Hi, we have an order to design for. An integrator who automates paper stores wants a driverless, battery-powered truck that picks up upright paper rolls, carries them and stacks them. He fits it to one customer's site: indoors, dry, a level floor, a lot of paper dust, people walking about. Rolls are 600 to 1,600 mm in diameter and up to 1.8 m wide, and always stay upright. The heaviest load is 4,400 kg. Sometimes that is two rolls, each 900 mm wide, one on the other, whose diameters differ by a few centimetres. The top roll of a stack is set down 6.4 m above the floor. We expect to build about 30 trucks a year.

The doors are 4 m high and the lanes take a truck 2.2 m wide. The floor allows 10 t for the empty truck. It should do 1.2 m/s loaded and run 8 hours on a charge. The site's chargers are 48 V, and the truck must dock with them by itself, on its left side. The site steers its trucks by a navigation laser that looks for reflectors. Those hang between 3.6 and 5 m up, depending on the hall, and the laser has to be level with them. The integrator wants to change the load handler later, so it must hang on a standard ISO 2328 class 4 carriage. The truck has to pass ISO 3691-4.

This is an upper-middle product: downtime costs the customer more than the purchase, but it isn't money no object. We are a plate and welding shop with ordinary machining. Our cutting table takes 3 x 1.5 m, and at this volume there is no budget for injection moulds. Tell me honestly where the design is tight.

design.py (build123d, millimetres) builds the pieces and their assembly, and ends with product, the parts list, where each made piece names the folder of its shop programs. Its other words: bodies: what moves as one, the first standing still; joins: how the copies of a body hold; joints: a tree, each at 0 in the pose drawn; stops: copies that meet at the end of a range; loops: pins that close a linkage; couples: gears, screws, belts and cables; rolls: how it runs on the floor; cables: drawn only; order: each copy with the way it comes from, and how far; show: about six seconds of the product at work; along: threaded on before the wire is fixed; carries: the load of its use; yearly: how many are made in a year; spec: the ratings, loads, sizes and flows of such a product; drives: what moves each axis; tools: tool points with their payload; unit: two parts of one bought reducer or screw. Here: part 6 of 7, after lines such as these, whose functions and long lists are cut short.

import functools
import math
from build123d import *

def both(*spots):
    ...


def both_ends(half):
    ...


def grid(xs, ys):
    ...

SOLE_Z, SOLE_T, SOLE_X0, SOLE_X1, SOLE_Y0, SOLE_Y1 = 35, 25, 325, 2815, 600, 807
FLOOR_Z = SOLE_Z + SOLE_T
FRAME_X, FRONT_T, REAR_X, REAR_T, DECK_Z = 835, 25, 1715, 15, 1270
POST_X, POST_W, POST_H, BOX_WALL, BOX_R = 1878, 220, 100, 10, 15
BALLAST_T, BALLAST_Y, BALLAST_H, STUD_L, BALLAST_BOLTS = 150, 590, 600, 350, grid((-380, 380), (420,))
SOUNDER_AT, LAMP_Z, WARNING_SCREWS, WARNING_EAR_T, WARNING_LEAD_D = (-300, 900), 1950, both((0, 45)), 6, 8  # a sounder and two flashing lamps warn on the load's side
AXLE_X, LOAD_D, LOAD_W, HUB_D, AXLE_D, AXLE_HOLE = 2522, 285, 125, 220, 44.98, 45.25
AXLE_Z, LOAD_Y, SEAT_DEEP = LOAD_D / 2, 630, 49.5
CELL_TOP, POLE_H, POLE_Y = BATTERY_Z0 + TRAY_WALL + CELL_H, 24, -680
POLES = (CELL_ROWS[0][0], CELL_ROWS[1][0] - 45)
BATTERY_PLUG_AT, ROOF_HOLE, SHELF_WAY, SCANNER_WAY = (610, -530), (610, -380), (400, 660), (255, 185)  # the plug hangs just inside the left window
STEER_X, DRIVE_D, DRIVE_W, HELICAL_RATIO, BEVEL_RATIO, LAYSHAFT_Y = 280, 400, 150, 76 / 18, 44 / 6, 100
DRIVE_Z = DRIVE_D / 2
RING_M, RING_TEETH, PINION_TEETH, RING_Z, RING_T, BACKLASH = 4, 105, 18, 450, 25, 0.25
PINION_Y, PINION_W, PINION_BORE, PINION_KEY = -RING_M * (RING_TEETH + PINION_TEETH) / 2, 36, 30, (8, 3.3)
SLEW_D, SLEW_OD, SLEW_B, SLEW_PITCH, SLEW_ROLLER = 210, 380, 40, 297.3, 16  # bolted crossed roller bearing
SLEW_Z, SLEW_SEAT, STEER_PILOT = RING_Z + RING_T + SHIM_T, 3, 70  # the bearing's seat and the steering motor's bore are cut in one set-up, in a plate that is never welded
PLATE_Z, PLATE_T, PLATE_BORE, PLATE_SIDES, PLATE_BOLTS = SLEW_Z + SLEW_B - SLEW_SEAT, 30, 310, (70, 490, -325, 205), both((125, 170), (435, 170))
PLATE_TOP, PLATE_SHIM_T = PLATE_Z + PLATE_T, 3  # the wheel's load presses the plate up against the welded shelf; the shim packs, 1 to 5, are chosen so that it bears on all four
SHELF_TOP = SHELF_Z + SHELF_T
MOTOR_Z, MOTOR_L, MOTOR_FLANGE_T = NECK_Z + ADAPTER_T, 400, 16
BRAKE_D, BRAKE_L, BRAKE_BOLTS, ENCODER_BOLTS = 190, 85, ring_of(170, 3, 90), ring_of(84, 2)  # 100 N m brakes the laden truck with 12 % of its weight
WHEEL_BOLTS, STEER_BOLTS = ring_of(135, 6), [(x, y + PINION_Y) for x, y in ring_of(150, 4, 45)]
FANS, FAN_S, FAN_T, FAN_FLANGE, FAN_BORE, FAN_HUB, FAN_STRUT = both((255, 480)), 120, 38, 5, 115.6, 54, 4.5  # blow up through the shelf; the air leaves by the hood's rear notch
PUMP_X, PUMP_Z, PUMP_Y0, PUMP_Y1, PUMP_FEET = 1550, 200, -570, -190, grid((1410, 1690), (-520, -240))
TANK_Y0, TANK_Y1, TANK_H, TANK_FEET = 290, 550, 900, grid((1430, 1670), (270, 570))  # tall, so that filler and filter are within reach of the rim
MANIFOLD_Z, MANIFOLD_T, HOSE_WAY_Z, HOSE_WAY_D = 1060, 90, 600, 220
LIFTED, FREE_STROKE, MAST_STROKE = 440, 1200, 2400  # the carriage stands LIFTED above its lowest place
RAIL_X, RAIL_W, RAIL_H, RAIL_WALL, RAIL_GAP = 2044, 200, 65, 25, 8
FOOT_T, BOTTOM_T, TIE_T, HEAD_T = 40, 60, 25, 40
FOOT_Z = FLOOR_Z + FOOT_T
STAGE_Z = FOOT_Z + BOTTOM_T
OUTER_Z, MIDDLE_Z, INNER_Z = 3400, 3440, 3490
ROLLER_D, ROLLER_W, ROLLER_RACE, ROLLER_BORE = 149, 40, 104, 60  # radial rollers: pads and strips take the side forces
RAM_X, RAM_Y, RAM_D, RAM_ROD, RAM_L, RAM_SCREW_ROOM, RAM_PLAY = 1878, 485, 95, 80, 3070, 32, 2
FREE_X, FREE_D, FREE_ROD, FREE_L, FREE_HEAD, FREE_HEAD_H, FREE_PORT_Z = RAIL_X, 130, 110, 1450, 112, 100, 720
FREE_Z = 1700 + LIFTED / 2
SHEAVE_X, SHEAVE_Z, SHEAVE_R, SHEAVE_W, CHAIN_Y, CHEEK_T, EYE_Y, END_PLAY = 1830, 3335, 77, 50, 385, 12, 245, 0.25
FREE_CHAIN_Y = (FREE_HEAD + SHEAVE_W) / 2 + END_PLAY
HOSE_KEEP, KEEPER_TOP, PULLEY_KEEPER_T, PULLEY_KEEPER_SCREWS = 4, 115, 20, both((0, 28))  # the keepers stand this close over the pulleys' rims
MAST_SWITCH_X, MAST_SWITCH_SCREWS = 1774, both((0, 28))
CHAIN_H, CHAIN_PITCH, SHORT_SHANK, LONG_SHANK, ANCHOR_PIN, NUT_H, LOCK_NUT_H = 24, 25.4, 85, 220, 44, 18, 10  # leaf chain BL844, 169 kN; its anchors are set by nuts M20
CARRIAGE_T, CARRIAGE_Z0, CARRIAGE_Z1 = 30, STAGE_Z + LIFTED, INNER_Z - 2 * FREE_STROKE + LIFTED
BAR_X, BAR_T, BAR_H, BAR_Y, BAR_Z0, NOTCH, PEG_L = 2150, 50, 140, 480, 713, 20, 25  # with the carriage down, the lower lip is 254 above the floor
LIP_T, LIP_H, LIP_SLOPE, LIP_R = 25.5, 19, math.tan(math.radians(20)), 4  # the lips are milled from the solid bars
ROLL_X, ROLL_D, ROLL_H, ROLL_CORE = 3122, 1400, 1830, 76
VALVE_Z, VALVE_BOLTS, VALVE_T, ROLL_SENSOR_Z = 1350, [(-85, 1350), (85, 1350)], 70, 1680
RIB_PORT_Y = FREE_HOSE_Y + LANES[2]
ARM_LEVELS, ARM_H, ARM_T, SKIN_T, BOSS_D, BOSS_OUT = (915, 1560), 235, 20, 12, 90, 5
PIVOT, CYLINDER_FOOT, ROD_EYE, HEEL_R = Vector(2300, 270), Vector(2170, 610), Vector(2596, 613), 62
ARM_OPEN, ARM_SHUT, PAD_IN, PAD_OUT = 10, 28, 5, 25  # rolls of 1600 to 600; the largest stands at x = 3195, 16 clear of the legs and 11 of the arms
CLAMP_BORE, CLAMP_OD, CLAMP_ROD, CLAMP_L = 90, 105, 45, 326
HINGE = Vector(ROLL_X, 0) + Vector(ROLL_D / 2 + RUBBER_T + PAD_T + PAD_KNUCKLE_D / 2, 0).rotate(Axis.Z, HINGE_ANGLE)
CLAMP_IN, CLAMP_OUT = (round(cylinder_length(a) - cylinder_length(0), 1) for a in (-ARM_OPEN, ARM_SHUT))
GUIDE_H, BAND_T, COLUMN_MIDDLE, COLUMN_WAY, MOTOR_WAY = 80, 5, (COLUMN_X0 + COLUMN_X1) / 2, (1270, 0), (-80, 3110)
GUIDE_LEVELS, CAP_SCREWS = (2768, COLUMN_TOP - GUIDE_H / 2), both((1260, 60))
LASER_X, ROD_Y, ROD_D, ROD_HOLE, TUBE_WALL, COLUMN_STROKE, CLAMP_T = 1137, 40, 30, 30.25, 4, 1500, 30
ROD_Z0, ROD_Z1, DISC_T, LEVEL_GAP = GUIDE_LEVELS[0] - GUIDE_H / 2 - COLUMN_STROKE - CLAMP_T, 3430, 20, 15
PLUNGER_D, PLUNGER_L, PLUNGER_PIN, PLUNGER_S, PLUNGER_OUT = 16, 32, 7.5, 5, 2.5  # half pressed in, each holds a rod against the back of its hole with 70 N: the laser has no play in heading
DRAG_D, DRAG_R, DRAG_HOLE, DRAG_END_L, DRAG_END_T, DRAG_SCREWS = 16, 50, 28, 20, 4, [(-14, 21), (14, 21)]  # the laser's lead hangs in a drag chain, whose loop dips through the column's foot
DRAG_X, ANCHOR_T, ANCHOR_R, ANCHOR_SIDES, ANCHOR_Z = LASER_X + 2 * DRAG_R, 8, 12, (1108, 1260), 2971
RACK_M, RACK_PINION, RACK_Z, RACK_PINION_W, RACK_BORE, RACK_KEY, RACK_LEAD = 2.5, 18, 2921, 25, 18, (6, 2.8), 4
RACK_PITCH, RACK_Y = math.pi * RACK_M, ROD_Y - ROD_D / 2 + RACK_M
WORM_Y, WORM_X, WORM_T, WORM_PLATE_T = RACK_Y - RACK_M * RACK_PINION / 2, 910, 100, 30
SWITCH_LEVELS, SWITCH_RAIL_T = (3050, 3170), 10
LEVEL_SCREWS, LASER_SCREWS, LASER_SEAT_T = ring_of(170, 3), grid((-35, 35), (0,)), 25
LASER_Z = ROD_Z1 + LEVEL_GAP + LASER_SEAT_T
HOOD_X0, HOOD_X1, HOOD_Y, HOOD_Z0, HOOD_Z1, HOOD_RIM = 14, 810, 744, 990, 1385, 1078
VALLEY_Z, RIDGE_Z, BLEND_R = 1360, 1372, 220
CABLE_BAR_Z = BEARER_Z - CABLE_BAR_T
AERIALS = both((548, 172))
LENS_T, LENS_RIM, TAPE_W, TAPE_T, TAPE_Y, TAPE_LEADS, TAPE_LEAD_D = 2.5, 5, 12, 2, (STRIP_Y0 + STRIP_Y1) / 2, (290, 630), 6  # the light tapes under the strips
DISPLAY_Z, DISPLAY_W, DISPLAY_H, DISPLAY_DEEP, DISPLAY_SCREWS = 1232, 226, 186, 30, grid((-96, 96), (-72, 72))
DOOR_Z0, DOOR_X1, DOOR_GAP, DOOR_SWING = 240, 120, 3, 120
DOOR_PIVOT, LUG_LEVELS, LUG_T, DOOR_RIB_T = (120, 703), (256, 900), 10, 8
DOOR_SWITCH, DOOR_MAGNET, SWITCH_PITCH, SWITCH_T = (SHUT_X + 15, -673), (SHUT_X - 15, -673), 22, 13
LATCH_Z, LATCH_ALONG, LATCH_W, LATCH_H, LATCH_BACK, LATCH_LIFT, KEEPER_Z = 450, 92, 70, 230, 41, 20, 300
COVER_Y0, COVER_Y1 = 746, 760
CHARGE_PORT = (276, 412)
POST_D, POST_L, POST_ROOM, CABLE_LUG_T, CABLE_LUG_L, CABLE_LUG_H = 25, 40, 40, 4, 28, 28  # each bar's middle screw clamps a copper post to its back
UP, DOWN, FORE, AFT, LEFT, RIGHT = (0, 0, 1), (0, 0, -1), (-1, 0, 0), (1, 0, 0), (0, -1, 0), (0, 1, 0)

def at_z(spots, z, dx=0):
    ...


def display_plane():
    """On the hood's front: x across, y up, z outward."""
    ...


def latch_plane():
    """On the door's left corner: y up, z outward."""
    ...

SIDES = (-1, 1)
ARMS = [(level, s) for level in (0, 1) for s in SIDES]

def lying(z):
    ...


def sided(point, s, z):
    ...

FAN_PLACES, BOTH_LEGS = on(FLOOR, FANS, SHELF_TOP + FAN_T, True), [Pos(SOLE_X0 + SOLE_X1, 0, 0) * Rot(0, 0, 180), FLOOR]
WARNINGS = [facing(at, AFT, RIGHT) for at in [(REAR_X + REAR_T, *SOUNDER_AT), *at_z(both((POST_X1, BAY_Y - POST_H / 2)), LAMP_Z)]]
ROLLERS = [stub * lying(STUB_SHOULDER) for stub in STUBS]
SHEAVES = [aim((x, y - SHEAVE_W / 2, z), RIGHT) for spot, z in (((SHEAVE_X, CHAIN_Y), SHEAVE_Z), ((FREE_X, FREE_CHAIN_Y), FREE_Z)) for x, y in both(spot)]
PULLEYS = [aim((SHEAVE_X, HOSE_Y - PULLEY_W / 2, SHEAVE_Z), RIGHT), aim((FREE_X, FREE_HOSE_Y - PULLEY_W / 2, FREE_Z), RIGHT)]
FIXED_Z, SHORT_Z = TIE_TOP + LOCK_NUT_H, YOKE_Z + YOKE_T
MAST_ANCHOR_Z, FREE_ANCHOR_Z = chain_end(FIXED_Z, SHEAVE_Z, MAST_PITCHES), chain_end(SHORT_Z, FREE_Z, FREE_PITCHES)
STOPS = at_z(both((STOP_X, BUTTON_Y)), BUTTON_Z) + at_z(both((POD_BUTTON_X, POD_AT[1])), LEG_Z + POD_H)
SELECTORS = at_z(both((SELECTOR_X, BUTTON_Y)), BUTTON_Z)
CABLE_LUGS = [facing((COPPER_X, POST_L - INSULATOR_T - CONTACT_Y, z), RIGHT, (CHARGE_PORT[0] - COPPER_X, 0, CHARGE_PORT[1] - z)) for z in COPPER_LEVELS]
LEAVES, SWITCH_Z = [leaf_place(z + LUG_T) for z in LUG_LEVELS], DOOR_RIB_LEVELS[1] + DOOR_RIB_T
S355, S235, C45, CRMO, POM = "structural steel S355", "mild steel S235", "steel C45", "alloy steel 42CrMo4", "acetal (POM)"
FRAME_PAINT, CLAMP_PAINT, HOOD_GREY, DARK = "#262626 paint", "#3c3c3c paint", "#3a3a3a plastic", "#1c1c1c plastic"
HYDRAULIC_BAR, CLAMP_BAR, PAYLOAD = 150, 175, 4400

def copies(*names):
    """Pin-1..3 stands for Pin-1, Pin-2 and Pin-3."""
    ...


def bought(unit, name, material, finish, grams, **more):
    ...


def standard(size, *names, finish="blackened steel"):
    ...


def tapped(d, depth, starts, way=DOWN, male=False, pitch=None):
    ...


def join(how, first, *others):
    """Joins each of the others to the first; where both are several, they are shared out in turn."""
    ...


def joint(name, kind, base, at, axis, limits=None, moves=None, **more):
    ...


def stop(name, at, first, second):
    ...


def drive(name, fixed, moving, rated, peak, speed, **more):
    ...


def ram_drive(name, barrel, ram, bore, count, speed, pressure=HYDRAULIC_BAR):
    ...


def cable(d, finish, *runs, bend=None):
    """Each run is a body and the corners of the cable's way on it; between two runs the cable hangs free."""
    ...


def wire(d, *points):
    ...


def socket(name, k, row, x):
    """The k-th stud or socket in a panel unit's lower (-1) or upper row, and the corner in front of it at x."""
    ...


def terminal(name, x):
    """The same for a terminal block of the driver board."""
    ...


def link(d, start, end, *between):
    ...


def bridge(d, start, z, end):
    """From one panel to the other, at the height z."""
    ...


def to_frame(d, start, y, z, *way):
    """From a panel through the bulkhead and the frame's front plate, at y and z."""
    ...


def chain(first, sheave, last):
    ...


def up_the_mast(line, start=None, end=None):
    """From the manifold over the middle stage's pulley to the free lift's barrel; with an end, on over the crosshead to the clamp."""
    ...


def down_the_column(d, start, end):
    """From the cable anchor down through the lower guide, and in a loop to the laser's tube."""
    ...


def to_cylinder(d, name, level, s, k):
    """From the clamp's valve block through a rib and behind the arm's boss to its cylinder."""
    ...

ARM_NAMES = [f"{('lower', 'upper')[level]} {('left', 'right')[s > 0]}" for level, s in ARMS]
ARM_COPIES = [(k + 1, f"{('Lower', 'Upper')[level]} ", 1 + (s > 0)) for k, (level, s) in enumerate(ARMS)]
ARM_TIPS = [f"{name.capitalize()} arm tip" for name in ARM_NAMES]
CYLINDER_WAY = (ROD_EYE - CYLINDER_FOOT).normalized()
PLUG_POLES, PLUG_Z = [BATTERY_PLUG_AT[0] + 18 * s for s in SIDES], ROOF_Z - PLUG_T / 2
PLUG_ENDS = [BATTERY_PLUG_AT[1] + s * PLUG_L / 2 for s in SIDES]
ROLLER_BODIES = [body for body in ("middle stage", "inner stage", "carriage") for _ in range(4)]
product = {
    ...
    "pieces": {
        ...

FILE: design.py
        **bought("helical-bevel wheel gearbox 31:1, 3600 N m, wheel load 60 kN", "Gearbox output", "steel", "steel", 10000, threads=tapped(16, 19, at_z(WHEEL_BOLTS, 60), UP)),
        **bought("drive wheel 400 x 150, polyurethane on an iron centre", "Drive wheel", "cast iron", "#8a5a28 plastic", 45000),
        **bought("induction motor 48 V 10 kW 2200 rpm, flange FF265, with thermistor", "Traction stator", "aluminium", "aluminium", 56000, threads=tapped(8, 20, at_z(BRAKE_BOLTS, MOTOR_L))),
        **bought("induction motor 48 V 10 kW 2200 rpm, flange FF265, with thermistor", "Traction rotor", "steel", "steel", 29000),
        **bought("spring-applied brake 100 N m, 24 V 55 W", "Brake body", "steel", "zinc steel", 12000, threads=tapped(5, 12, at_z(ENCODER_BOLTS, BRAKE_L))),
        **bought("spring-applied brake 100 N m, 24 V 55 W", "Brake disc", "steel", "steel", 1300),
        **bought("hollow-shaft safety encoder 1024 lines, two separate outputs, 24 V", "Motor encoder", "aluminium", "#1c1c1c paint", 350),
        **bought("steering gear motor 48 V 1 kW, planetary 50:1, with two-channel absolute encoder", "Steering motor", "steel", "#1c1c1c paint", 14500),
        **bought("steering gear motor 48 V 1 kW, planetary 50:1, with two-channel absolute encoder", "Steering output", "steel", "steel", 620, threads=tapped(8, 21, [(0, 0, 0.5)], UP)),
        **bought("motor inverter 48 V 550 A, CAN, with safe torque off", "Traction inverter", "aluminium", DARK, 5200),
        **bought("motor inverter 48 V 650 A, CAN, with safe torque off", "Pump inverter", "aluminium", DARK, 5400),
        **bought("steering inverter 48 V 70 A, CAN, with safe torque off", "Steering inverter", "aluminium", DARK, 1400),
        **bought("line contactor 48 V 800 A with mirror contact, coil 24 V 18 W with diode", "Line contactor", "PA6-GF30", DARK, 2300),
        **bought("line contactor 48 V 800 A with mirror contact, coil 24 V 18 W with diode", "Second contactor", "PA6-GF30", DARK, 2300),
        **bought("fuse 630 A 80 V, slow, in a covered holder", "Main fuse", "PA6-GF30", DARK, 420),
        **bought("fuse 250 A 80 V in a covered holder", "Charge fuse", "PA6-GF30", DARK, 260),
        **bought("fuse box 80 V: 80 A, 25 A and 25 A", "Branch fuses", "PA6-GF30", DARK, 380),
        **bought("fuse box 32 V: 10 A, 10 A, 5 A and 2 A", "Control fuses", "PA6-GF30", DARK, 360),
        **bought("precharge unit 48 V: resistor 10 ohm 100 W, relay with coil 24 V 2 W, and a key output fused 5 A", "Precharge unit", "aluminium", "aluminium", 520),
        **bought("contactor 48 V 250 A, coil 24 V 8 W with diode", "Charge contactor", "PA6-GF30", DARK, 750),
        **bought("isolated converter 48 V to 24 V 600 W, fused", "Converter", "aluminium", "aluminium", 1500),
        **bought("motor driver 48 V 20 A, CAN, with brake output, fused", "Column driver", "aluminium", DARK, 480),
        **bought("vehicle computer 24 V 25 W, CAN and Ethernet", "Navigation computer", "aluminium", "aluminium", 2300),
        **bought("wireless client 24 V 6 W", "Radio", "aluminium", "aluminium", 450),
        **bought("safety controller 24 V 6 W, two channels", "Safety controller", "PC", "#e2c000 plastic", 700),
        **bought("axial fan 120 x 120 x 38, 24 V 7 W, 185 m3/h", "Fan frame", "PBT-GF30", DARK, 180),
        **bought("axial fan 120 x 120 x 38, 24 V 7 W, 185 m3/h", "Fan rotor", "PBT-GF30", DARK, 124),
        **bought("wire finger guard for a fan 120", "Fan guard", "steel", "chrome", 50),
        **bought("coded magnetic safety switch 24 V, two channels", "Door switch", "PBT-GF30", "#c81e1e plastic", 25),
        **bought("coded magnet for a safety switch", "Door magnet", "PBT-GF30", "#c81e1e plastic", 25),
        **bought("crimp cable lug 70 mm2, M8, 90 degrees", "Cable lug", "copper", "tin", 55),
        **bought("aluminium spacer 6 x 3.2 x 10", "Board spacer", "aluminium", "aluminium", 0.55),
        **bought("pump motor 48 V 18 kW 2400 rpm, foot mounted, with thermistor", "Pump motor", "aluminium", "aluminium", 92000, threads=tapped(10, 25, [(PUMP_X + d, PUMP_Y1, PUMP_Z) for d in (-53, 53)], LEFT)),
        **bought("gear pump 23 cm3, 210 bar, SAE A", "Gear pump", "cast iron", "#1c1c1c paint", 6400),
        **bought("oil tank 60 l with return filter and breather, filled", "Oil tank", "steel", "#1c1c1c paint", 78000),
        **bought("valve manifold 210 bar: relief, lift and clamp valves, proportional lowering and pressure-reducing valves, 24 V 20 W coils, pressure sensor", "Valve manifold", "steel", "zinc steel", 23000),
        **bought("lift cylinder 80 x 2400, single acting, 210 bar, with hose-burst valve", "Lift barrel", "steel", "#1c1c1c paint", 52000, threads=tapped(16, 30, [(0, 0, 0)], UP)),
        **bought("lift cylinder 80 x 2400, single acting, 210 bar, with hose-burst valve", "Lift rod", "steel", "blackened steel", 80000, threads=tapped(12, 36, at_z(both_ends(18), MIDDLE_Z - FOOT_Z))),
        **bought("free lift cylinder 110 x 1200 with crosshead, 210 bar, with hose-burst valve", "Free barrel", "steel", "#1c1c1c paint", 42000, threads=tapped(16, 30, [(0, 0, 0)], UP)),
        **bought("free lift cylinder 110 x 1200 with crosshead, 210 bar, with hose-burst valve", "Free rod", "steel", "blackened steel", 58000,
                 threads=[thread for deep, spots in ((30, [(0, 0)]), (22, PULLEY_KEEPER_SCREWS)) for thread in tapped(8, deep, at_z(spots, FREE_Z - STAGE_Z + FREE_HEAD_H / 2))]),
        **bought("sealed full complement mast roller bearing 60 x 149 x 40, static 230 kN", "Mast roller", "bearing steel", "steel", 2950),
        **bought("sealed full complement mast roller bearing 60 x 149 x 40, static 230 kN", "Roller hub", "bearing steel", "steel", 1550),
        **bought("sealed full complement roller bearing SL04 5008, 40 x 68 x 38, static 125 kN", "Sheave outer ring", "bearing steel 100Cr6", "ground steel", 350),
        **bought("sealed full complement roller bearing SL04 5008, 40 x 68 x 38, static 125 kN", "Sheave inner ring", "bearing steel 100Cr6", "ground steel", 270),
        **bought("leaf chain anchor BL844, M20 x 35", "Fixed anchor", "steel", "blackened steel", 520, threads=tapped(20, TIE_T + LOCK_NUT_H, [(0, 0, 0)], male=True)),
        **bought("leaf chain anchor BL844, M20 x 85", "Short anchor", "steel", "blackened steel", 640, threads=tapped(20, SHORT_SHANK, [(0, 0, 0)], male=True)),
        **bought("leaf chain anchor BL844, M20 x 220", "Long anchor", "steel", "blackened steel", 970, threads=tapped(20, LONG_SHANK, [(0, 0, 0)], male=True)),
        **bought("clamp cylinder 90 / 45, 210 bar, with check valve and position sensor", "Clamp barrel", "steel", "#1c1c1c paint", 13000),
        **bought("clamp cylinder 90 / 45, 210 bar, with check valve and position sensor", "Clamp rod", "steel", "chrome", 8500),
        **bought("clamp valve block 210 bar with flow divider and CAN module, 24 V 20 W coils", "Clamp valve", "steel", "#1c1c1c paint", 14000),
        **bought("laser distance sensor 24 V 2 W", "Roll sensor", "aluminium", DARK, 190),
        **bought("wrapped composite bush 40 x 44 x 40", "Bush", "mild steel strip with sintered bronze and PTFE lining", "tin-plated steel", 79.17),
        **bought("wrapped composite bush 22 x 25 x 30", "Pad bush", "mild steel strip with sintered bronze and PTFE lining", "tin-plated steel", 25),
        **bought("slotted spring pin ISO 8752 6 x 50", "Spring pin", "spring steel", "blackened spring steel", 6.7),
        **bought("shaft circlip DIN 471 40 x 1.75, groove 37.5 x 1.85", "Circlip", "spring steel", "blackened spring steel", 6.01, flexible=True),
        **bought("paper roll 1400 x 1830", "Paper roll", "paper", "#f2f2f2 paper", 2200000, prop=True),
        **bought("inductive switch M12, 24 V", "Limit switch", "brass", "nickel", 60, threads=tapped(12, 60, [(0, 0, 0)], male=True, pitch=1)),
        **bought("spring plunger M16 x 32, acetal pin, 45 to 98 N, with locking patch", "Plunger body", "mild steel", "blackened steel", 31, threads=tapped(16, PLUNGER_L, [(0, 0, 0)], male=True)),
        **bought("spring plunger M16 x 32, acetal pin, 45 to 98 N, with locking patch", "Plunger pin", POM, "#f2f2f2 plastic", 1),
        **bought("flange end of a drag chain 16 x 16, R 50, with strain relief", "Drag chain end", "PA6-GF30", DARK, 13),
        **bought("worm gear motor 48 V 250 W, 76 rpm, with brake and encoder", "Worm gearmotor", "aluminium", "#c8c8c8 paint", 11000),
        **bought("worm gear motor 48 V 250 W, 76 rpm, with brake and encoder", "Worm output", "steel", "steel", 520, threads=tapped(6, 21, [(0, 0, 0.5)], UP)),
        **bought("rubber grommet 30 x 13 x 4", "Grommet", "rubber EPDM", "black rubber", 11),
        **bought("rubber grommet 120 x 104 x 10", "Roof grommet", "rubber EPDM", "black rubber", 75),
        **bought("rubber grommet 120 x 104 x 15", "Port grommet", "rubber EPDM", "black rubber", 90),
        **bought("rubber buffer 40 x 36, stud M8", "Buffer", "rubber NR", "black rubber", 70, threads=tapped(8, 10, [(0, 0, 0)], male=True)),
        **bought("navigation laser scanner 24 V 10 W, 360 degrees", "Laser base", "aluminium", "#2f4f9f paint", 600, threads=tapped(5, 12, at_z(LASER_SCREWS, 0), UP)),
        **bought("navigation laser scanner 24 V 10 W, 360 degrees", "Laser body", "aluminium", "#70747c paint", 650),
        **bought("navigation laser scanner 24 V 10 W, 360 degrees", "Laser window", "PC", "#b03a34 plastic", 200),
        **{name: entry for side in ("Left", "Right") for name, entry in {
            **bought("LED tape 12 x 2 x 500, amber, self-adhesive, 24 V 2.5 W", f"{side} signal tape", "silicone", "#f2f2f2 plastic", 14),
            **bought("LED tape 12 x 2 x 200, amber, self-adhesive, 24 V 1 W", f"{side} tail tape", "silicone", "#f2f2f2 plastic", 6)}.items()},
        **bought("emergency stop button 22, two break contacts", "Stop button", "PA6", "#e2c000 plastic", 45, threads=tapped(22, 13, [(0, 0, 0)], male=True)),
        **bought("emergency stop button 22, two break contacts", "Stop head", "PA6", "#c81e1e plastic", 15),
        **bought("selector switch 22, two positions", "Selector", "PA6", DARK, 48, threads=tapped(22, 13, [(0, 0, 0)], male=True)),
        **bought("ring nut M22 x 1.5", "Button nut", "PA6", DARK, 2, threads=tapped(22, 6, [(0, 0, 6)])),
        **bought("aerial 2.4 and 5 GHz, stud M10", "Aerial", "PC", DARK, 22, threads=tapped(10, 14, [(0, 0, 0)], male=True)),
        **bought("touch display 8 inch, 24 V 8 W, CAN", "Display", "PC", "#080808 plastic", 900),
        **bought("recessed slide-bolt latch 70 x 230", "Latch pocket", "aluminium", "#a8aaa9 paint", 520),
        **bought("recessed slide-bolt latch 70 x 230", "Latch bolt", "steel", "#8a8c8b paint", 330),
        **bought("shoulder screw 10 x 16, M8, ISO 7379, 12.9", "Door pivot", "alloy steel 12.9", "blackened steel", 24, threads=tapped(8, 13, [(0, 0, 0)], male=True)),
        **bought("threaded rod DIN 976 M20 x 350, 8.8", "Ballast stud", "steel", "zinc steel", 730, threads=tapped(20, STUD_L, [(0, 0, 0)], UP, male=True)),
        # Screws in the drive unit, axles, mast and clamp, and all set screws, go in with medium thread lock; none in plastics does
        **standard("ISO4762 M20x65", "Foot bolt"), **standard("ISO4762 M20x55", "Portal bolt"), **standard("ISO4762 M20x45", "Tractor bolt"),
        **standard("ISO4762 M16x80", "Free ram screw"), **standard("ISO4762 M16x60", "Hook bolt", "Ram screw", "Plate bolt"),
        **standard("ISO4762 M16x35", "Wheel bolt"), **standard("ISO4762 M12x110", "Beam bolt"), **standard("ISO4762 M12x35", "Collar bolt"),
        **standard("ISO4762 M12x45", "Slewing screw", "Gearbox bolt", "Gear screw"), **standard("ISO4762 M12x30", "Motor bolt", "Column bolt"), **standard("ISO4762 M12x40", "Lock screw"),
        **standard("ISO4762 M10x100", "Manifold screw"), **standard("ISO4762 M10x90", "Valve screw"), **standard("ISO4762 M10x35", "Steering screw", "Pump screw"),
        **standard("ISO4762 M10x30", "Adapter screw"), **standard("ISO4762 M10x25", "Keeper screw"),
        **standard("ISO4762 M8x100", "Brake screw"), **standard("ISO4762 M8x80", "Pulley keeper screw"), **standard("ISO4762 M8x40", "Pad screw"),
        **standard("ISO4762 M8x16", "Lug screw", finish="zinc steel"), **standard("ISO4762 M8x25", "Track screw"), **standard("ISO4762 M8x20", "End screw", "Panel screw"),
        **standard("ISO4762 M6x120", "Worm screw"), **standard("ISO4762 M6x50", "Level screw"), **standard("ISO4762 M6x20", "Height encoder screw", "Sensor screw", "Pinion screw", "Cable bar screw"),
        **standard("ISO4762 M6x40", "Hose clamp screw"), **standard("ISO4762 M6x16", "Plug screw", "Unit screw", "Bearer screw"), **standard("ISO4762 M5x20", "Mast switch screw"),

        **standard("ISO4762 M5x35", "Laser screw"), **standard("ISO4762 M5x12", "Encoder screw"), **standard("ISO4762 M3x20", "Board screw"),
        **standard("ISO4762 M4x50", "Fan screw"), **standard("ISO4762 M4x20", "Switch screw"), **standard("ISO4762 M4x12", "Drag chain screw"),
        **standard("ISO7380 M6x45", "Contact box screw"), **standard("ISO7380 M6x25", "Band screw"), **standard("ISO7380 M4x10", "Column cover screw"), **standard("ISO7380 M6x20", "Cap screw", "Pin screw"),
        **standard("ISO7380 M6x16", "Edge screw", "Leaf screw", "Hood screw", "Deck screw", "Pod screw"), **standard("ISO7380 M6x12", "Anchor screw", finish="zinc steel"),
        **standard("ISO7380 M5x35", "Rear scanner screw"), **standard("ISO7380 M6x35", "Insulator screw", finish="zinc steel"), **standard("ISO7380 M5x16", "Scanner screw", "Warning screw"),
        **standard("ISO10642 M12x60", "Rod screw"), **standard("ISO10642 M10x45", "Crown screw"), **standard("ISO10642 M6x20", "Bar screw", finish="zinc steel"), **standard("ISO10642 M5x16", "Strip screw"),
        **standard("ISO4026 M8x20", "Rod set screw", "Crosshead screw"), **standard("ISO4032 M20", "Anchor nut", "Ballast nut"), **standard("ISO4035 M20", "Anchor lock nut"), **standard("ISO4035 M10", "Aerial nut"),
        **standard("TAPPING 4.2x32", "Cover screw"), **standard("TAPPING 4.2x16", "Display screw", "Hatch screw"), **standard("ISO7089 M6", "Cover washer", "Hose clamp washer"),
        **standard("ISO7089 M20", "Portal washer"), **standard("ISO7089 M8", "Lug washer", "Pad washer", finish="zinc steel"), **standard("ISO4032 M6", "Insulator nut", finish="zinc steel"), **standard("ISO2338 16x40", "Dowel", finish="steel"),
    },
    "bodies": {
        "truck": copies("Floor plate-1"),
        "drive unit": copies("Slewing inner ring-1", "Pilot ring-1", "Steering gear-1", "Gear screw-1..16", "Gearbox housing-1", "Gearbox bolt-1..7", "Motor adapter-1", "Adapter screw-1..4",
                             "Traction stator-1", "Motor bolt-1..4", "Brake body-1", "Brake screw-1..3", "Motor encoder-1", "Encoder screw-1..2"),
        "drive wheel": copies("Gearbox output-1", "Drive wheel-1", "Wheel bolt-1..6"),
        "traction rotor": copies("Traction rotor-1", "Gearbox input-1", "Brake disc-1"),
        "layshaft": copies("Gearbox layshaft-1"),
        "steering pinion": copies("Steering output-1", "Steering pinion-1", "End washer-1", "End screw-1"),
        "left load wheel": copies("Load hub-1", "Load tyre-1", "Wheel outer ring-1..2", "Wheel seal-1..2"),
        "right load wheel": copies("Load hub-2", "Load tyre-2", "Wheel outer ring-3..4", "Wheel seal-3..4"),
        "middle stage": copies("Middle foot-1", "Middle rail-1..2", "Middle head-1", "Lift rod-1..2", "Rod screw-1..4", "Sheave cheek-1..4", "Lifting eye-1..2", "Roller stub-1..4", "Roller hub-1..4",
                               "Pad shim-1..2", "Guide pad-1..2", "Pad washer-1..4", "Pad screw-1..4", "Strip shim-5..8", "Wear strip-5..8", "Strip screw-9..16", "Hose guard-1",
                               "Sheave inner ring-1..2", "Sheave spacer-1..4", "Sheave pin-1", "Pulley pin-1", "Pin screw-1..2", "Circlip-1"),
        "inner stage": copies("Inner foot-1", "Inner rail-1..2", "Ram saddle-1", "Cross tie-1", "Crown plate-1", "Crown screw-1..4", "Anchor beam-1", "Beam bolt-1..4", "Free barrel-1", "Free ram screw-1",
                              "Beam seat-1", "Ram collar-1", "Collar bolt-1..2", "Roller stub-5..8", "Roller hub-5..8", "Pad shim-3..4", "Guide pad-3..4", "Pad washer-5..8", "Pad screw-5..8",
                              "Hose bracket-1", "Wide hose clamp-3..4", "Narrow hose clamp-1..2", "Hose clamp washer-3..6", "Hose clamp screw-3..6", "Long anchor-1..4", "Anchor nut-3..6", "Anchor lock nut-3..6", "Anchor lock nut-9..12"),
        "free ram": copies("Free rod-1", "Crosshead pin-1", "Crosshead screw-1", "Circlip-2", "Sheave inner ring-3..4", "Sheave spacer-5..8", "Pulley keeper-1", "Pulley keeper screw-1..2"),
        "carriage": copies("Carriage plate-1..2", "Carriage yoke-1", "Carriage bar-1..2", "Roller stub-9..12", "Roller hub-9..12", "Pad shim-5..8", "Guide pad-5..8", "Pad washer-9..16", "Pad screw-9..16",
                           "Hose lug-1", "Narrow hose clamp-3..4", "Hose clamp washer-7..8", "Hose clamp screw-7..8", "Short anchor-1..2", "Anchor nut-1..2", "Anchor lock nut-1..2", "Clamp frame-1",
                           "Clamp rib-1..4", "Upper hook-1..2", "Lower hook-1..2", "Hook bolt-1..4", "Centre peg-1", "Clamp valve-1", "Valve screw-1..2", "Roll sensor-1", "Sensor screw-1..2",
                           "Pivot pin-1..8", "Pin screw-3..10", "Paper roll-1"),  # only the pads' friction holds the roll
        **{f"roller {k}": copies(f"Mast roller-{k}") for k in range(1, len(ROLLERS) + 1)},
        **{f"sheave {k}": copies(f"Chain sheave-{k}", f"Sheave outer ring-{k}") for k in range(1, 5)},
        **{f"fan {k}": copies(f"Fan rotor-{k}") for k in (1, 2)},
        **{f"pulley {k}": copies(f"Hose pulley-{k}") for k in (1, 2)},
        **{f"{name} {body}": copies(*parts) for name, (k, level, side) in zip(ARM_NAMES, ARM_COPIES) for body, parts in {
            "arm": (f"Arm plate-{2 * k - 1}..{2 * k}", f"Arm boss-{k}", f"Arm skin-{k}", f"{ARM_TIPS[k - 1]}-1", f"{level}arm knuckle-{side}", f"Pad stop-{k}", f"Bush-{2 * k - 1}..{2 * k}",
                    f"Pad bush-{2 * k - 1}..{2 * k}", f"Rod pin-{k}", f"Pin screw-{10 + k}"),
            "pad": (f"{level}pad-{side}", f"{level}pad face-{side}", f"Pad knuckle-{2 * k - 1}..{2 * k}", f"Pad pin-{2 * k - 1}..{2 * k}", f"Spring pin-{2 * k - 1}..{2 * k}"),
            "barrel": (f"Clamp barrel-{k}",), "rod": (f"Clamp rod-{k}",)}.items()},
        "laser mast": copies("Round rack-1", "Cable tube-1", "Rod clamp-1", "Head disc-1", "Rod set screw-1..4", "Level spacer-1..3", "Laser seat-1", "Level screw-1..3", "Laser base-1", "Laser body-1",
                             "Laser window-1", "Laser screw-1..2", "Drag chain end-2", "Drag chain screw-3..4"),
        "rack pinion": copies("Worm output-1", "Rack pinion-1", "Pinion washer-1", "Pinion screw-1"),
        "door": copies("Door-1", "Door rib-1..2", "Latch pocket-1", "Hinge leaf-1..2", "Cover washer-21..24", "Leaf screw-1..4", "Door magnet-1", "Switch screw-3..4"),
        "latch": copies("Latch bolt-1"),
    },
    "joins": [
        *join("weld", "Floor plate-1", "Sole-1..2", "Front plate-1"),  # the front plate's seam is dressed flush, for the ballast
        *join("weld", "Sole-1..2", "Side wall-1..2", "Leg girder-1..2", "Leg end-1..2"),
        *join("weld", "Side wall-1..2", "Portal cheek-1..2", "Leg top-1..2", "Leg end-1..2", "Post-1..2", "Front plate-1", "Rear plate-1", "Deck ledge-1..2"),
        *join("weld", "Leg girder-1..2", "Leg top-1..2", "Leg end-1..2", "Front plate-1", "Rear plate-1"),
        *join("weld", "Post-1..2", "Leg top-1..2", "Portal cheek-1..2", "Post cap-1..2"),
        *join("weld", "Portal beam-1", "Portal cheek-1..2", "Portal pad-1..4"),
        *join("weld", "Leg top-1..2", "Pod bar-1..2"),
        *join("weld", "Bracket gusset-1..2", "Front plate-1", "Column bracket-1"),
        *join("weld", "Column bracket-1", "Front plate-1", "Bearer post-1..2"),
        *join("weld", "Tractor side-1..2", "Back plate-1", "Bulkhead-1", "Battery floor-1", "Battery roof-1", "Drive shelf-1", "Bumper-1", "Scanner roof-1..2"),
        *join("weld", "Bulkhead-1", "Battery floor-1", "Battery roof-1", "Drive shelf-1", "Shelf rib-1..2", "Hood bearer-1..2"),
        *join("weld", "Back plate-1", "Battery floor-1", "Battery roof-1"),
        *join("weld", "Shelf rib-1..2", "Drive shelf-1"),
        *join("weld", "Guard post-1..3", "Bumper-1", "Guard rail-1"),
        *join("weld", "Scanner roof-1..2", "Scanner skirt-1..2"),
        *join("weld", "Tractor side-2", "Hinge lug-1..2"),
        *join("weld", "Hinge lug-1..2", "Door check-1..2"),
        *join("weld", "Tractor side-1", "Latch keeper-1", "Door stop-1..2"),
        *join("weld", "Outer rail-1..2", "Mast foot-1", "Outer tie-1", "Outer tie-2", "Anchor gusset-1..2", "Rail doubler-1..2"),
        *join("weld", "Outer tie-2", "Anchor gusset-1..2", "Hoop post-1..3"),
        *join("weld", "Top hoop-1", "Hoop post-1..3"),
        *join("weld", "Middle rail-1..2", "Middle foot-1", "Middle head-1", "Roller stub-1..4"),
        *join("weld", "Middle head-1", "Sheave cheek-1..4", "Lifting eye-1..2", "Hose guard-1"),
        *join("weld", "Inner rail-1..2", "Inner foot-1", "Ram saddle-1", "Cross tie-1", "Beam seat-1", "Roller stub-5..8"),
        *join("weld", "Carriage plate-1..2", "Carriage yoke-1", "Carriage bar-1", "Carriage bar-2", "Roller stub-9..12"),
        *join("weld", "Inner rail-2", "Hose bracket-1"),
        *join("weld", "Carriage bar-1", "Carriage yoke-1", "Hose lug-1"),
        *join("weld", "Clamp frame-1", "Clamp rib-1..4", "Upper hook-1..2", "Centre peg-1"),
        *join("weld", "Arm plate-1..8", "Arm boss-1..4", "Arm skin-1..4"),
        *(seam for tip, (k, level, side) in zip(ARM_TIPS, ARM_COPIES)  # the plates have unbroken fillets inside and out, laid before the skin shuts the box
          for seam in join("weld", f"{tip}-1", f"Arm plate-{2 * k - 1}..{2 * k}", f"Arm skin-{k}", f"{level}arm knuckle-{side}")),
        *join("weld", "Pad stop-1..2", "Lower arm knuckle-1..2"),
        *join("weld", "Pad stop-3..4", "Upper arm knuckle-1..2"),
        *join("weld", "Pad knuckle-1..4", "Lower pad-1..2"),
        *join("weld", "Pad knuckle-5..8", "Upper pad-1..2"),
        *join("weld", "Left column shell-1", "Column foot-1", "Right column shell-1", "Worm plate-1", "Switch rail-1", "Front band-1", "Front band-2"),
        *join("weld", "Right column shell-1", "Column foot-1", "Worm plate-1", "Front band-1", "Front band-2"),
        *join("weld", "Contact box-1", "Contact end-1..2"),
        *join("glue", "Load hub-1..2", "Load tyre-1..2"),  # cast on a primed hub
        *join("press", "Load hub-1..2", "Wheel outer ring-1..4", "Wheel seal-1..4"),
        *join("press", "Floor plate-1", "Dowel-1..2"),
        *join("press", "Roller stub-1..12", "Roller hub-1..12"),
        *join("press", "Chain sheave-1..4", "Sheave outer ring-1..4"),
        *join("press", "Arm boss-1..4", "Bush-1..8"),
        *join("press", "Lower arm knuckle-1..2", "Pad bush-1..4"),
        *join("press", "Upper arm knuckle-1..2", "Pad bush-5..8"),
        *join("press", "Spring pin-1..8", "Pad knuckle-1..8", "Pad pin-1..8"),
        *join("snap", "Safety edge-1..2", "Edge rail-1..2"),
        *join("snap", "Grommet-1", "Left column shell-1"),
        *join("snap", "Roof grommet-1", "Battery roof-1"),
        *join("snap", "Port grommet-1..2", "Bulkhead-1"),
        *join("snap", "Circlip-1", "Pulley pin-1"),
        *join("snap", "Circlip-2", "Crosshead pin-1"),
        *join("glue", "Lower pad-1..2", "Lower pad face-1..2"),
        *join("glue", "Upper pad-1..2", "Upper pad face-1..2"),
        *join("glue", "Hood-1", "Left signal strip-1", "Right signal strip-1", "Left tail strip-1", "Right tail strip-1", "Button pod-1..2", "Display bezel-1", "Cover boss-9..12"),
        *join("glue", "Hood-1", "Left signal tape-1", "Right signal tape-1", "Left tail tape-1", "Right tail tape-1"),
        *join("glue", "Door-1", "Door rib-1..2", "Latch pocket-1"),
        *join("glue", "Left side cover-1", "Cover boss-1..4", "Cover sleeve-1..3"),
        *join("glue", "Right side cover-1", "Cover boss-5..8"),
    ],
    "joints": [
        joint("steering", "hinge", "truck", (STEER_X, 0, SLEW_Z + SLEW_B / 2), UP, (-90, 90), "drive unit"),
        joint("traction", "hinge", "drive unit", (STEER_X, 0, DRIVE_Z), RIGHT, moves="drive wheel"),
        joint("traction rotor", "hinge", "drive unit", (STEER_X, 0, MOTOR_Z), UP),
        joint("layshaft", "hinge", "drive unit", (STEER_X, LAYSHAFT_Y, RING_Z - 50), UP),
        joint("steering pinion", "hinge", "truck", (STEER_X, PINION_Y, PLATE_Z), UP),
        *(joint(f"{side} load wheel", "hinge", "truck", (AXLE_X, s * (LOAD_Y + LOAD_W / 2), AXLE_Z), RIGHT) for side, s in zip(("left", "right"), SIDES)),
        joint("mast lift", "slide", "truck", (RAM_X, 0, FOOT_Z), UP, (0, MAST_STROKE), "middle stage"),
        joint("inner stage", "slide", "middle stage", (RAIL_X, 0, STAGE_Z), UP, (0, MAST_STROKE)),
        joint("free lift", "slide", "inner stage", (FREE_X, 0, FREE_Z), UP, (-LIFTED / 2, FREE_STROKE - LIFTED / 2), "free ram"),
        joint("carriage", "slide", "inner stage", (RAIL_X, 0, CARRIAGE_Z0), UP, (-LIFTED, 2 * FREE_STROKE - LIFTED)),
        *(joint(f"sheave {k + 1}", "hinge", ("middle stage", "free ram")[k // 2], place.position, RIGHT) for k, place in enumerate(SHEAVES)),  # chains and hoses turn these; they are not coupled
        *(joint(f"pulley {k + 1}", "hinge", ("middle stage", "free ram")[k], place.position, RIGHT) for k, place in enumerate(PULLEYS)),
        *(joint(f"roller {k + 1}", "hinge", body, (place * lying(ROLLER_W / 2)).position, RIGHT) for k, (body, place) in enumerate(zip(ROLLER_BODIES, ROLLERS))),
        *(joint(f"fan {k + 1}", "hinge", "truck", place.position, UP) for k, place in enumerate(FAN_PLACES)),
        *(j for name, (level, s) in zip(ARM_NAMES, ARMS) for z in [ARM_LEVELS[level] + ARM_H / 2] for j in (
            joint(f"{name} arm", "hinge", "carriage", sided(PIVOT, s, z), (0, 0, -s), (-ARM_OPEN, ARM_SHUT)),
            joint(f"{name} barrel", "hinge", "carriage", sided(CYLINDER_FOOT, s, z), (0, 0, -s)),
            joint(f"{name} clamp", "slide", f"{name} barrel", sided(CYLINDER_FOOT, s, z), sided(CYLINDER_WAY, s, 0), (CLAMP_IN, CLAMP_OUT), f"{name} rod"),
            joint(f"{name} pad", "hinge", f"{name} arm", sided(HINGE, s, z), (0, 0, s), (-PAD_IN, PAD_OUT), after={f"{name} clamp": CLAMP_IN}))),
        joint("laser mast", "slide", "truck", (LASER_X, ROD_Y, GUIDE_LEVELS[0]), UP, (0, COLUMN_STROKE)),
        joint("rack pinion", "hinge", "truck", (WORM_X, WORM_Y, RACK_Z), AFT),
        joint("door", "hinge", "truck", (*DOOR_PIVOT, LUG_LEVELS[0]), DOWN, (0, DOOR_SWING), after={"latch": LATCH_LIFT}),
        joint("latch", "slide", "door", latch_plane().offset(-LATCH_BACK).origin, UP, (0, LATCH_LIFT), holds_by="hand"),
    ],
    "stops": [
        stop("mast lift", 0, "Middle foot-1", "Mast foot-1"), stop("mast lift", MAST_STROKE, "Lift rod-1", "Lift barrel-1"),
        stop("free lift", -LIFTED / 2, "Free rod-1", "Free barrel-1"), stop("free lift", FREE_STROKE - LIFTED / 2, "Free rod-1", "Free barrel-1"),
        *(stop(f"{name} clamp", at, f"Clamp rod-{k + 1}", f"Clamp barrel-{k + 1}") for k, name in enumerate(ARM_NAMES) for at in (CLAMP_IN, CLAMP_OUT)),
        stop("laser mast", 0, "Rod clamp-1", "Buffer-1"), stop("laser mast", COLUMN_STROKE, "Rod clamp-1", "Guide block-1"),
        stop("latch", 0, "Latch bolt-1", "Latch pocket-1"), stop("latch", LATCH_LIFT, "Latch bolt-1", "Latch pocket-1"),
        stop("door", 0, "Door rib-1", "Door stop-1"), stop("door", DOOR_SWING, "Hinge leaf-1", "Door check-1"),
    ],
    "loops": [{"between": [f"{name} rod", f"{name} arm"], "at": list(sided(ROD_EYE, s, ARM_LEVELS[level] + ARM_H / 2)), "axis": list(UP)} for name, (level, s) in zip(ARM_NAMES, ARMS)],
    "couples": [
        {"follows": "layshaft", "drive": "traction", "ratio": BEVEL_RATIO, "between": ["Gearbox layshaft-1", "Gearbox output-1"], "unit": True},
        {"follows": "traction rotor", "drive": "layshaft", "ratio": -HELICAL_RATIO, "between": ["Gearbox input-1", "Gearbox layshaft-1"], "unit": True},
        {"follows": "steering pinion", "drive": "steering", "ratio": -RING_TEETH / PINION_TEETH, "between": ["Steering pinion-1", "Steering gear-1"]},
        {"follows": "inner stage", "drive": "mast lift", "ratio": 1, "cable": True},  # both by leaf chains over sheaves
        {"follows": "carriage", "drive": "free lift", "ratio": 2, "cable": True},
        {"follows": "rack pinion", "drive": "laser mast", "ratio": 360 / (RACK_PITCH * RACK_PINION), "between": ["Rack pinion-1", "Round rack-1"]},
    ],
    "rolls": {"along": list(AFT), "wheels": [["traction", "Drive wheel-1"], ["left load wheel", "Load tyre-1"], ["right load wheel", "Load tyre-2"]], "driven_by": "traction"},
    "drives": [
        drive("traction", "Traction stator-1", "Traction rotor-1", 1270, 3000, 430, brake=True),
        drive("steering", "Steering motor-1", "Steering output-1", 800, 1600, 45),
        ram_drive("mast lift", "Lift barrel-1", "Lift rod-1", RAM_ROD, 2, 91),  # one ram is named for the pair
        ram_drive("free lift", "Free barrel-1", "Free rod-1", FREE_ROD, 1, 96),
        *(ram_drive(f"{name} clamp", f"Clamp barrel-{k + 1}", f"Clamp rod-{k + 1}", CLAMP_BORE, 1, 35, CLAMP_BAR) for k, name in enumerate(ARM_NAMES)),
        drive("laser mast", "Worm gearmotor-1", "Worm output-1", 600, 1200, 180, brake=True),
    ],
    "carries": [{"on": copies("Lower pad-1..2", "Upper pad-1..2"), "newtons": round(9.81 * PAYLOAD, -2)}],
    "tools": [{"on": "Clamp frame-1", "at": [ROLL_X, 0, LIFTED + ROLL_H / 2], "payload_kg": PAYLOAD}],  # the middle of the roll
    # 48 V, battery to plug (640 A), slow main fuse (630 A) and two line contactors in series (800 A), on 150 mm2: traction inverter (550 A peak), pump inverter (650 A), and through the branch fuses steering inverter (70 A) and column driver (20 A).
    # A full lift draws 385 A and laden travel 120 A; the inverters' peaks are motor currents at low speed, and the computer holds the battery's current to 630 A.
    # The charging bars (200 A) are dead until the safety controller closes the charge contactor at the station; they feed in through the charge fuse (250 A), behind the main fuse.
    # The precharge unit hangs on the converter's branch fuse, ahead of the contactors. Its key output keeps the three inverters' logic and CAN alive through a safety stop. Before the safety controller closes the
    # contactors, it charges the inverters through the unit's 10 ohm (4.8 A at most) until they report 95 % of the battery's voltage; it drops the unit's relay with the contactors.
    # 24 V 25 A, converter, on a branch fuse ahead of the contactors, all through the control fuses: driver board (10 A) for valve coils, light tapes and the clamp; safety controller (10 A), whose outputs are
    # short-circuit proof, with brake, contactor coils, scanners, encoders, switches, sounder and warning lamps; computer (5 A) with radio, display and laser; two fans (2 A).
    # Traction motor and encoder: traction inverter. Brake: safety controller. Pump motor: pump inverter. Steering motor and encoder: steering inverter. Column motor, brake, encoder and limit switches: column driver.
    # Four stop buttons, two selectors, three scanners, two safety edges, the door switch and the second outputs of the traction and steering encoders: safety controller. Each of its two channels drops one contactor, whose mirror
    # contact it reads back; both cut the brake, the inverters' safe torque off inputs and the board's enable. The valves then shut and hold the roll.
    # Both outputs of the height encoder and of the mast switch, which also shows a broken draw wire: safety controller. With the roll over 600 up it allows 0.3 m/s, and stops by a ramp before the brake falls.
    # Sounder and warning lamps: safety controller, from 2 s before the truck starts, and while it travels load first or lifts.
    # The mast cable has five cores, from the board's clamp plug: 24 V (fused 2 A) for the clamp's CAN module, cylinder sensors and roll sensor, the enabled 24 V for its two coils, CAN and 0 V.
    # CAN joins computer, inverters, column driver, board, display, height encoder and the clamp's valve block, where it ends.
    "cables": [
        # The leaf chains, and the height encoder's draw wire; a chain is drawn as a round cable of its plates' height
        *(chain(("truck", FIXED_Z), ("middle stage", (SHEAVE_X, s * CHAIN_Y, SHEAVE_Z)), ("inner stage", MAST_ANCHOR_Z)) for s in SIDES),
        *(chain(("inner stage", FREE_ANCHOR_Z), ("free ram", (FREE_X, s * FREE_CHAIN_Y, FREE_Z)), ("carriage", SHORT_Z)) for s in SIDES),
        cable(1.5, "steel", ("truck", (2183, -190, FLOOR_Z + 90), (2183, -190, FLOOR_Z + 100)), ("carriage", (2183, -190, BAR_Z0 - LIP_H - 10), (2183, -190, BAR_Z0 - LIP_H))),

        # Oil hoses: tank, pump, manifold and back; manifold to each ram and to the clamp. Their bores and fittings are not drawn
        wire(35, (PUMP_X, TANK_Y0, PUMP_Z), (PUMP_X, PUMP_Y1 + 125, PUMP_Z)),
        wire(22, (PUMP_X, -120, PUMP_Z + 55), (PUMP_X, -120, MANIFOLD_Z - 280), (1660, -120, MANIFOLD_Z - 160), (1660, -120, MANIFOLD_Z - 60)),
        wire(22, (1670, 140, MANIFOLD_Z + 45), (1670, 220, MANIFOLD_Z + 45), (PUMP_X, TANK_Y0 + 75, MANIFOLD_Z + 45), (PUMP_X, TANK_Y0 + 75, FLOOR_Z + TANK_H + 70)),
        *(wire(20, (1690, s * 12 - 75, MANIFOLD_Z - 60), (1650, s * 12 - 75, 400), (1650, s * 12 - 75, 200), (1780, s * 12 - 75, 200), (1780, s * 430, 200), (RAM_X - 42, s * (RAM_Y - 22), 200)) for s in SIDES),
        up_the_mast(0),
        up_the_mast(1, end=(2290, 68, VALVE_Z - 65)),
        up_the_mast(2, end=(2290, 88, VALVE_Z - 65)),
        up_the_mast(3, [*terminal("clamp", 385), (385, -428, 1225), (385, -85, 1225), (940, -85, 1225), (940, -260, 1225), (1500, -260, 1225)], (2275, 100, VALVE_Z - 65)),
        *(to_cylinder(d, name, level, s, k) for name, (level, s) in zip(ARM_NAMES, ARMS) for k, d in enumerate((10, 10, 5))),
        cable(5, "black rubber", ("carriage", (2285, -105, VALVE_Z + 58), (2285, 20 - RIB_PORT_Y, VALVE_Z + 58), (2285, 20 - RIB_PORT_Y, ROLL_SENSOR_Z), (2285, -15, ROLL_SENSOR_Z))),

        # Power; the three phases of a motor are drawn as one cable
        *(wire(22, (pole, POLE_Y, CELL_TOP + POLE_H), (pole, POLE_Y, PLUG_Z), (x, PLUG_ENDS[0], PLUG_Z)) for pole, x in zip(POLES, PLUG_POLES)),
        *(wire(22, (x, PLUG_ENDS[1], PLUG_Z), (x, ROOF_HOLE[1], PLUG_Z), (x, ROOF_HOLE[1], z), (x, y, z), (end[1][0], y, z), (*end[1][:2], z), *end[::-1])
          for x, y, z, end in zip(PLUG_POLES, (115, 140), (1170, 1195), (socket("Main fuse", 0, 1, 330), socket("Pump inverter", 3, 1, 300)))),
        link(22, socket("Main fuse", 0, -1, 300), socket("Line contactor", 1, -1, 300)),
        link(6, socket("Line contactor", 1, 1, 352), socket("Second contactor", 0, 1, 352)),  # a flat copper strap, 32 x 6
        link(22, socket("Second contactor", 0, -1, 265), socket("Pump inverter", 0, 1, 265)),
        link(22, socket("Pump inverter", 0, 1, 325), socket("Traction inverter", 3, 1, 325)),
        link(22, socket("Pump inverter", 3, 1, 240), socket("Traction inverter", 0, 1, 240)),
        link(12, socket("Second contactor", 0, -1, 332), socket("Branch fuses", 0, -1, 332)),
        link(8, socket("Second contactor", 0, -1, 346), socket("Branch fuses", 1, -1, 346)),
        link(8, socket("Main fuse", 0, -1, 400), socket("Branch fuses", 2, -1, 400)),
        link(12, socket("Branch fuses", 0, 1, 345), socket("Steering inverter", 2, 1, 345)),
        link(8, socket("Branch fuses", 1, 1, 405), socket("Column driver", 2, 1, 405)),
        link(8, socket("Branch fuses", 2, 1, 372), socket("Converter", 2, -1, 372)),
        bridge(6, socket("Branch fuses", 2, 1, 388), 1282, socket("Precharge unit", 0, 1, 388)),
        bridge(6, socket("Precharge unit", 1, 1, 398), 1272, socket("Branch fuses", 1, 1, 398)),  # charges the inverters through the resistor
        bridge(5, socket("Precharge unit", 1, -1, 388), 1264, socket("Steering inverter", 0, -1, 388)),  # key supply, on to the other two inverters
        link(5, socket("Steering inverter", 0, -1, 380), socket("Traction inverter", 3, -1, 380)),
        link(5, socket("Traction inverter", 3, -1, 372), socket("Pump inverter", 0, -1, 372)),
        link(5, socket("Safety controller", 2, -1, 374), socket("Precharge unit", 0, -1, 374)),
        link(12, socket("Traction inverter", 0, 1, 355), socket("Steering inverter", 2, -1, 355)),
        link(8, socket("Steering inverter", 2, -1, 388), socket("Converter", 0, -1, 388)),
        link(8, socket("Converter", 0, -1, 402), socket("Column driver", 2, -1, 402)),
        *(wire(14, end, end + (0, 13, 0), (CHARGE_PORT[0] + 4, -COVER_Y1, CHARGE_PORT[1] + s * 9), (CHARGE_PORT[0] + 4, -660 + s * 18, CHARGE_PORT[1] + s * 9),
               (378, -660 + s * 18, CHARGE_PORT[1] + s * 9), (378, -660 + s * 18, 640), *way)
          for s, end, way in zip(SIDES, ((lug * Pos(CABLE_LUG_L, 0, CABLE_LUG_H)).position for lug in CABLE_LUGS), ([(378, -678, 1271), (345, 556, 1271), *socket("Pump inverter", 3, 1, 345)[::-1]], [(330, -400, 700), *socket("Charge contactor", 0, -1, 330)[::-1]]))),
        bridge(14, socket("Charge contactor", 0, 1, 345), 1289, socket("Charge fuse", 0, 1, 362)),
        link(4, socket("Charge fuse", 0, -1, 412), socket("Main fuse", 0, -1, 412)),  # a flat copper strap, 20 x 4
        link(6, socket("Safety controller", 2, 1, 372), socket("Charge contactor", 1, 1, 372)),
        cable(26, "black rubber", ("truck", *socket("Traction inverter", 1, -1, STEER_X), (STEER_X, 298, CABLE_BAR_Z - 14), (STEER_X, 0, CABLE_BAR_Z - 14), (STEER_X, 0, 1230)),
              ("drive unit", (STEER_X, 128, 1030), (STEER_X, 128, MOTOR_Z + MOTOR_L - 20))),
        cable(8, "black rubber", ("truck", *socket("Traction inverter", 2, -1, 312), (312, 322, CABLE_BAR_Z - 5), (300, 230, CABLE_BAR_Z - 5), (300, -22, CABLE_BAR_Z - 5), (STEER_X, -22, 1260)),
              ("drive unit", (STEER_X, 0, 1180), (STEER_X, 0, MOTOR_Z + MOTOR_L + BRAKE_L + 52))),
        cable(6, "black rubber", ("truck", *socket("Safety controller", 1, 1, 312), (312, -510, 1240), (312, -330, CABLE_BAR_Z - 5), (300, -230, CABLE_BAR_Z - 5), (300, -60, CABLE_BAR_Z - 5), (STEER_X, -20, 1260)),
              ("drive unit", (STEER_X, -16, 1180), (STEER_X, -16, MOTOR_Z + MOTOR_L + BRAKE_L + 52))),
        cable(6, "black rubber", ("truck", *socket("Safety controller", 2, 1, 322), (322, -486, 1240), (322, -330, CABLE_BAR_Z - 5), (308, -230, CABLE_BAR_Z - 5), (308, -90, CABLE_BAR_Z - 5), (STEER_X, -75, 1270)),
              ("drive unit", (STEER_X, -66, 1130), (STEER_X, -66, MOTOR_Z + MOTOR_L + BRAKE_L))),
        to_frame(26, socket("Pump inverter", 2, -1, 170), 85, 1200, (940, -330, 1200), (PUMP_X, PUMP_Y0 + 105, 1200), (PUMP_X, PUMP_Y0 + 105, PUMP_Z + 160)),
        wire(14, *socket("Steering inverter", 0, -1, 372), (372, 241, 1200), (372, PINION_Y, 1200), (STEER_X, PINION_Y, 1200), (STEER_X, PINION_Y, PLATE_TOP + 380)),
        wire(12, *socket("Column driver", 1, 1, 385), (385, 125, 1225), (960, 125, 1225), (960, 260, 1225), (1270, 260, 1225), (1270, 260, 960), (1270, 12, 960), (1270, 12, 3110), (1200, *MOTOR_WAY), (960, *MOTOR_WAY),
             (960, -31, 3150), (960, -31, RACK_Z + 278)),
        *(wire(4, (1010, -ROD_Y, z), (985, -ROD_Y, z), (985, -45, RACK_Z + 300)) for z in SWITCH_LEVELS),
        cable(7, "black rubber", ("truck", *socket("Navigation computer", 4, 1, 365), (365, -452, 1215), (365, -135, 1215), (960, -135, 1215), (960, -260, 1215), (1280, -260, 1215), (1280, -260, 960), (1280, -8, 960),
                                  (1280, -8, 3040), (DRAG_X, -ROD_Y, 3040), (DRAG_X, -ROD_Y, ANCHOR_Z))),
        down_the_column(7, ANCHOR_Z, LASER_Z),
        down_the_column(DRAG_D, ANCHOR_Z - DRAG_END_L, ROD_Z0 - DRAG_END_L),  # the drag chain round it, drawn as a cable

        # 24 V and signals; each cable has all the cores that its unit needs
        bridge(8, socket("Converter", 1, 1, 395), 1300, socket("Control fuses", 3, -1, 395)),
        link(6, socket("Control fuses", 0, 1, 402), terminal("supply", 402)),
        link(6, socket("Control fuses", 1, 1, 360), socket("Safety controller", 2, 1, 360)),
        link(6, socket("Control fuses", 2, 1, 382), socket("Navigation computer", 3, 1, 382)),
        *(wire(4, *socket("Control fuses", 3, 1, 365), *way, (365, y, SHELF_TOP + FAN_T / 2), (x + FAN_S / 2, y, SHELF_TOP + FAN_T / 2))
          for (x, y), way in zip(FANS, ([(365, -480, 750)], [(365, -264, 1318), (352, 480, 1318)]))),
        link(6, socket("Navigation computer", 4, -1, 385), socket("Radio", 0, -1, 385)),
        link(6, socket("Navigation computer", 2, -1, 370), terminal("CAN", 370)),
        link(6, socket("Navigation computer", 1, -1, 350), socket("Safety controller", 1, 1, 350)),
        bridge(6, socket("Navigation computer", 2, 1, 380), 1255, socket("Column driver", 0, 1, 380)),
        link(6, socket("Column driver", 1, -1, 395), socket("Steering inverter", 1, 1, 395)),
        link(6, socket("Steering inverter", 1, -1, 375), socket("Traction inverter", 1, 1, 375)),
        link(6, socket("Traction inverter", 1, 1, 368), socket("Pump inverter", 1, 1, 368)),
        bridge(6, socket("Safety controller", 2, -1, 345), 1235, socket("Line contactor", 0, -1, 345)),
        bridge(6, socket("Safety controller", 1, -1, 338), 1243, socket("Second contactor", 1, -1, 338)),
        bridge(6, socket("Safety controller", 0, -1, 352), 1250, socket("Steering inverter", 0, 1, 352)),  # safe torque off, on to the other two inverters
        link(6, socket("Steering inverter", 0, 1, 362), socket("Traction inverter", 2, 1, 362)),
        link(6, socket("Traction inverter", 2, 1, 377), socket("Pump inverter", 2, 1, 377)),
        wire(6, *socket("Safety controller", 2, 1, STEER_X), (STEER_X, -486, 1040), (STEER_X, PINION_Y - 25, 1040), (STEER_X, PINION_Y - 25, PLATE_TOP + 380)),
        wire(5, *socket("Safety controller", 0, 1, 348), (348, DOOR_SWITCH[1], SWITCH_Z + SWITCH_T / 2), (DOOR_SWITCH[0] + 13, DOOR_SWITCH[1], SWITCH_Z + SWITCH_T / 2)),
        link(6, socket("Safety controller", 1, -1, 365), terminal("enable", 365)),
        wire(6, *socket("Navigation computer", 0, 1, 320), (320, -548, 1215), (200, 0, 1215), display_plane().offset(-DISPLAY_DEEP - 32).origin),
        *(wire(4, *socket("Radio", k, 1, 410), (410, -125 + 12 * k, 1170), (x, -125 + 12 * k, 1170), (x, y, 1290), (x, y, HOOD_Z1 - 14)) for k, (x, y) in enumerate(AERIALS)),
        *(wire(5, *socket("Safety controller", 0, 1, 335 - 8 * k), (335 - 8 * k, -534, 1240), (335 - 8 * k, y, 1240), (x, y, 1265), (x, y, z - 47)) for k, (x, y, z) in enumerate(STOPS[:2] + SELECTORS)),
        *(wire(4, *terminal("lamps", 338 - 6 * k), (338 - 6 * k, -540, 1265), (338 - 6 * k, y, 1265), (x, y, 1290), (x, y, RIDGE_Z)) for k, (x, y) in enumerate(both(*grid(TAPE_LEADS, (TAPE_Y,))))),
        *(wire(d, *socket("Safety controller", 0, -1, 355 + d), *([(355 + d, -534, 1225), (355 + d, 660, 1225)] if s > 0 else [(355 + d, -660, 880)]), (410, s * (660 + lane), 640), (410, s * (660 + lane), z), (SCANNER_WAY[0], s * 660, z), *way)
          for s in SIDES for d, lane, z, way in ((8, 10, 189, [(SCANNER_WAY[0], s * 775, 189), (183, s * 834, 189)]), (5, -10, 180, [(SCANNER_WAY[0], s * 823, 180), (SCANNER_WAY[0], s * 823, 55), (SOLE_X0, s * 823, 55)]))),
        *(to_frame(6, socket("Safety controller", 1, -1, 315), -110 + 8 * s, 1175, (940, y, 1175), (940, y, 200), (x, y, 200), (x, y, z - 47)) for s, (x, y, z) in zip(SIDES, STOPS[2:])),
        to_frame(8, socket("Safety controller", 2, -1, 300), -130, 1185, (940, -580, 1185), (1300, -585, 1185), (1300, -585, 110), (2238, -585, 110), (2238, -48, 110)),
        to_frame(6, socket("Navigation computer", 3, -1, 330), -110, 1235, (940, -570, 1235), (1320, -575, 1235), (1320, -580, 125), (2185, -575, 125), (2185, -228, 125)),
        to_frame(6, socket("Safety controller", 0, -1, 290), -95, 1235, (925, -562, 1235), (1340, -575, 1235), (1340, -580, 135), (2170, -575, 135), (2170, -228, 125)),
        to_frame(5, socket("Safety controller", 0, -1, 305), -90, 1212, (940, -245, 1212), (1395, -245, 1212), (1395, 0, 1212), (1395, 0, FOOT_Z + 20), (MAST_SWITCH_X - 33, 0, FOOT_Z + 20)),
        to_frame(5, socket("Safety controller", 1, -1, 300), -140, 1200, (940, SOUNDER_AT[0], 1160), (1420, SOUNDER_AT[0], 1160), (1420, *SOUNDER_AT), (REAR_X + REAR_T, *SOUNDER_AT)),
        *(to_frame(5, socket("Safety controller", 1, -1, 308), -110 + 18 * s, 1178, (955, y, 1178), (955, y, 215), (x - POST_W / 2, y, 215), (x - POST_W / 2, y, z), (x, y, z)) for s, (x, y, z) in zip(SIDES, (lamp.position for lamp in WARNINGS[1:]))),
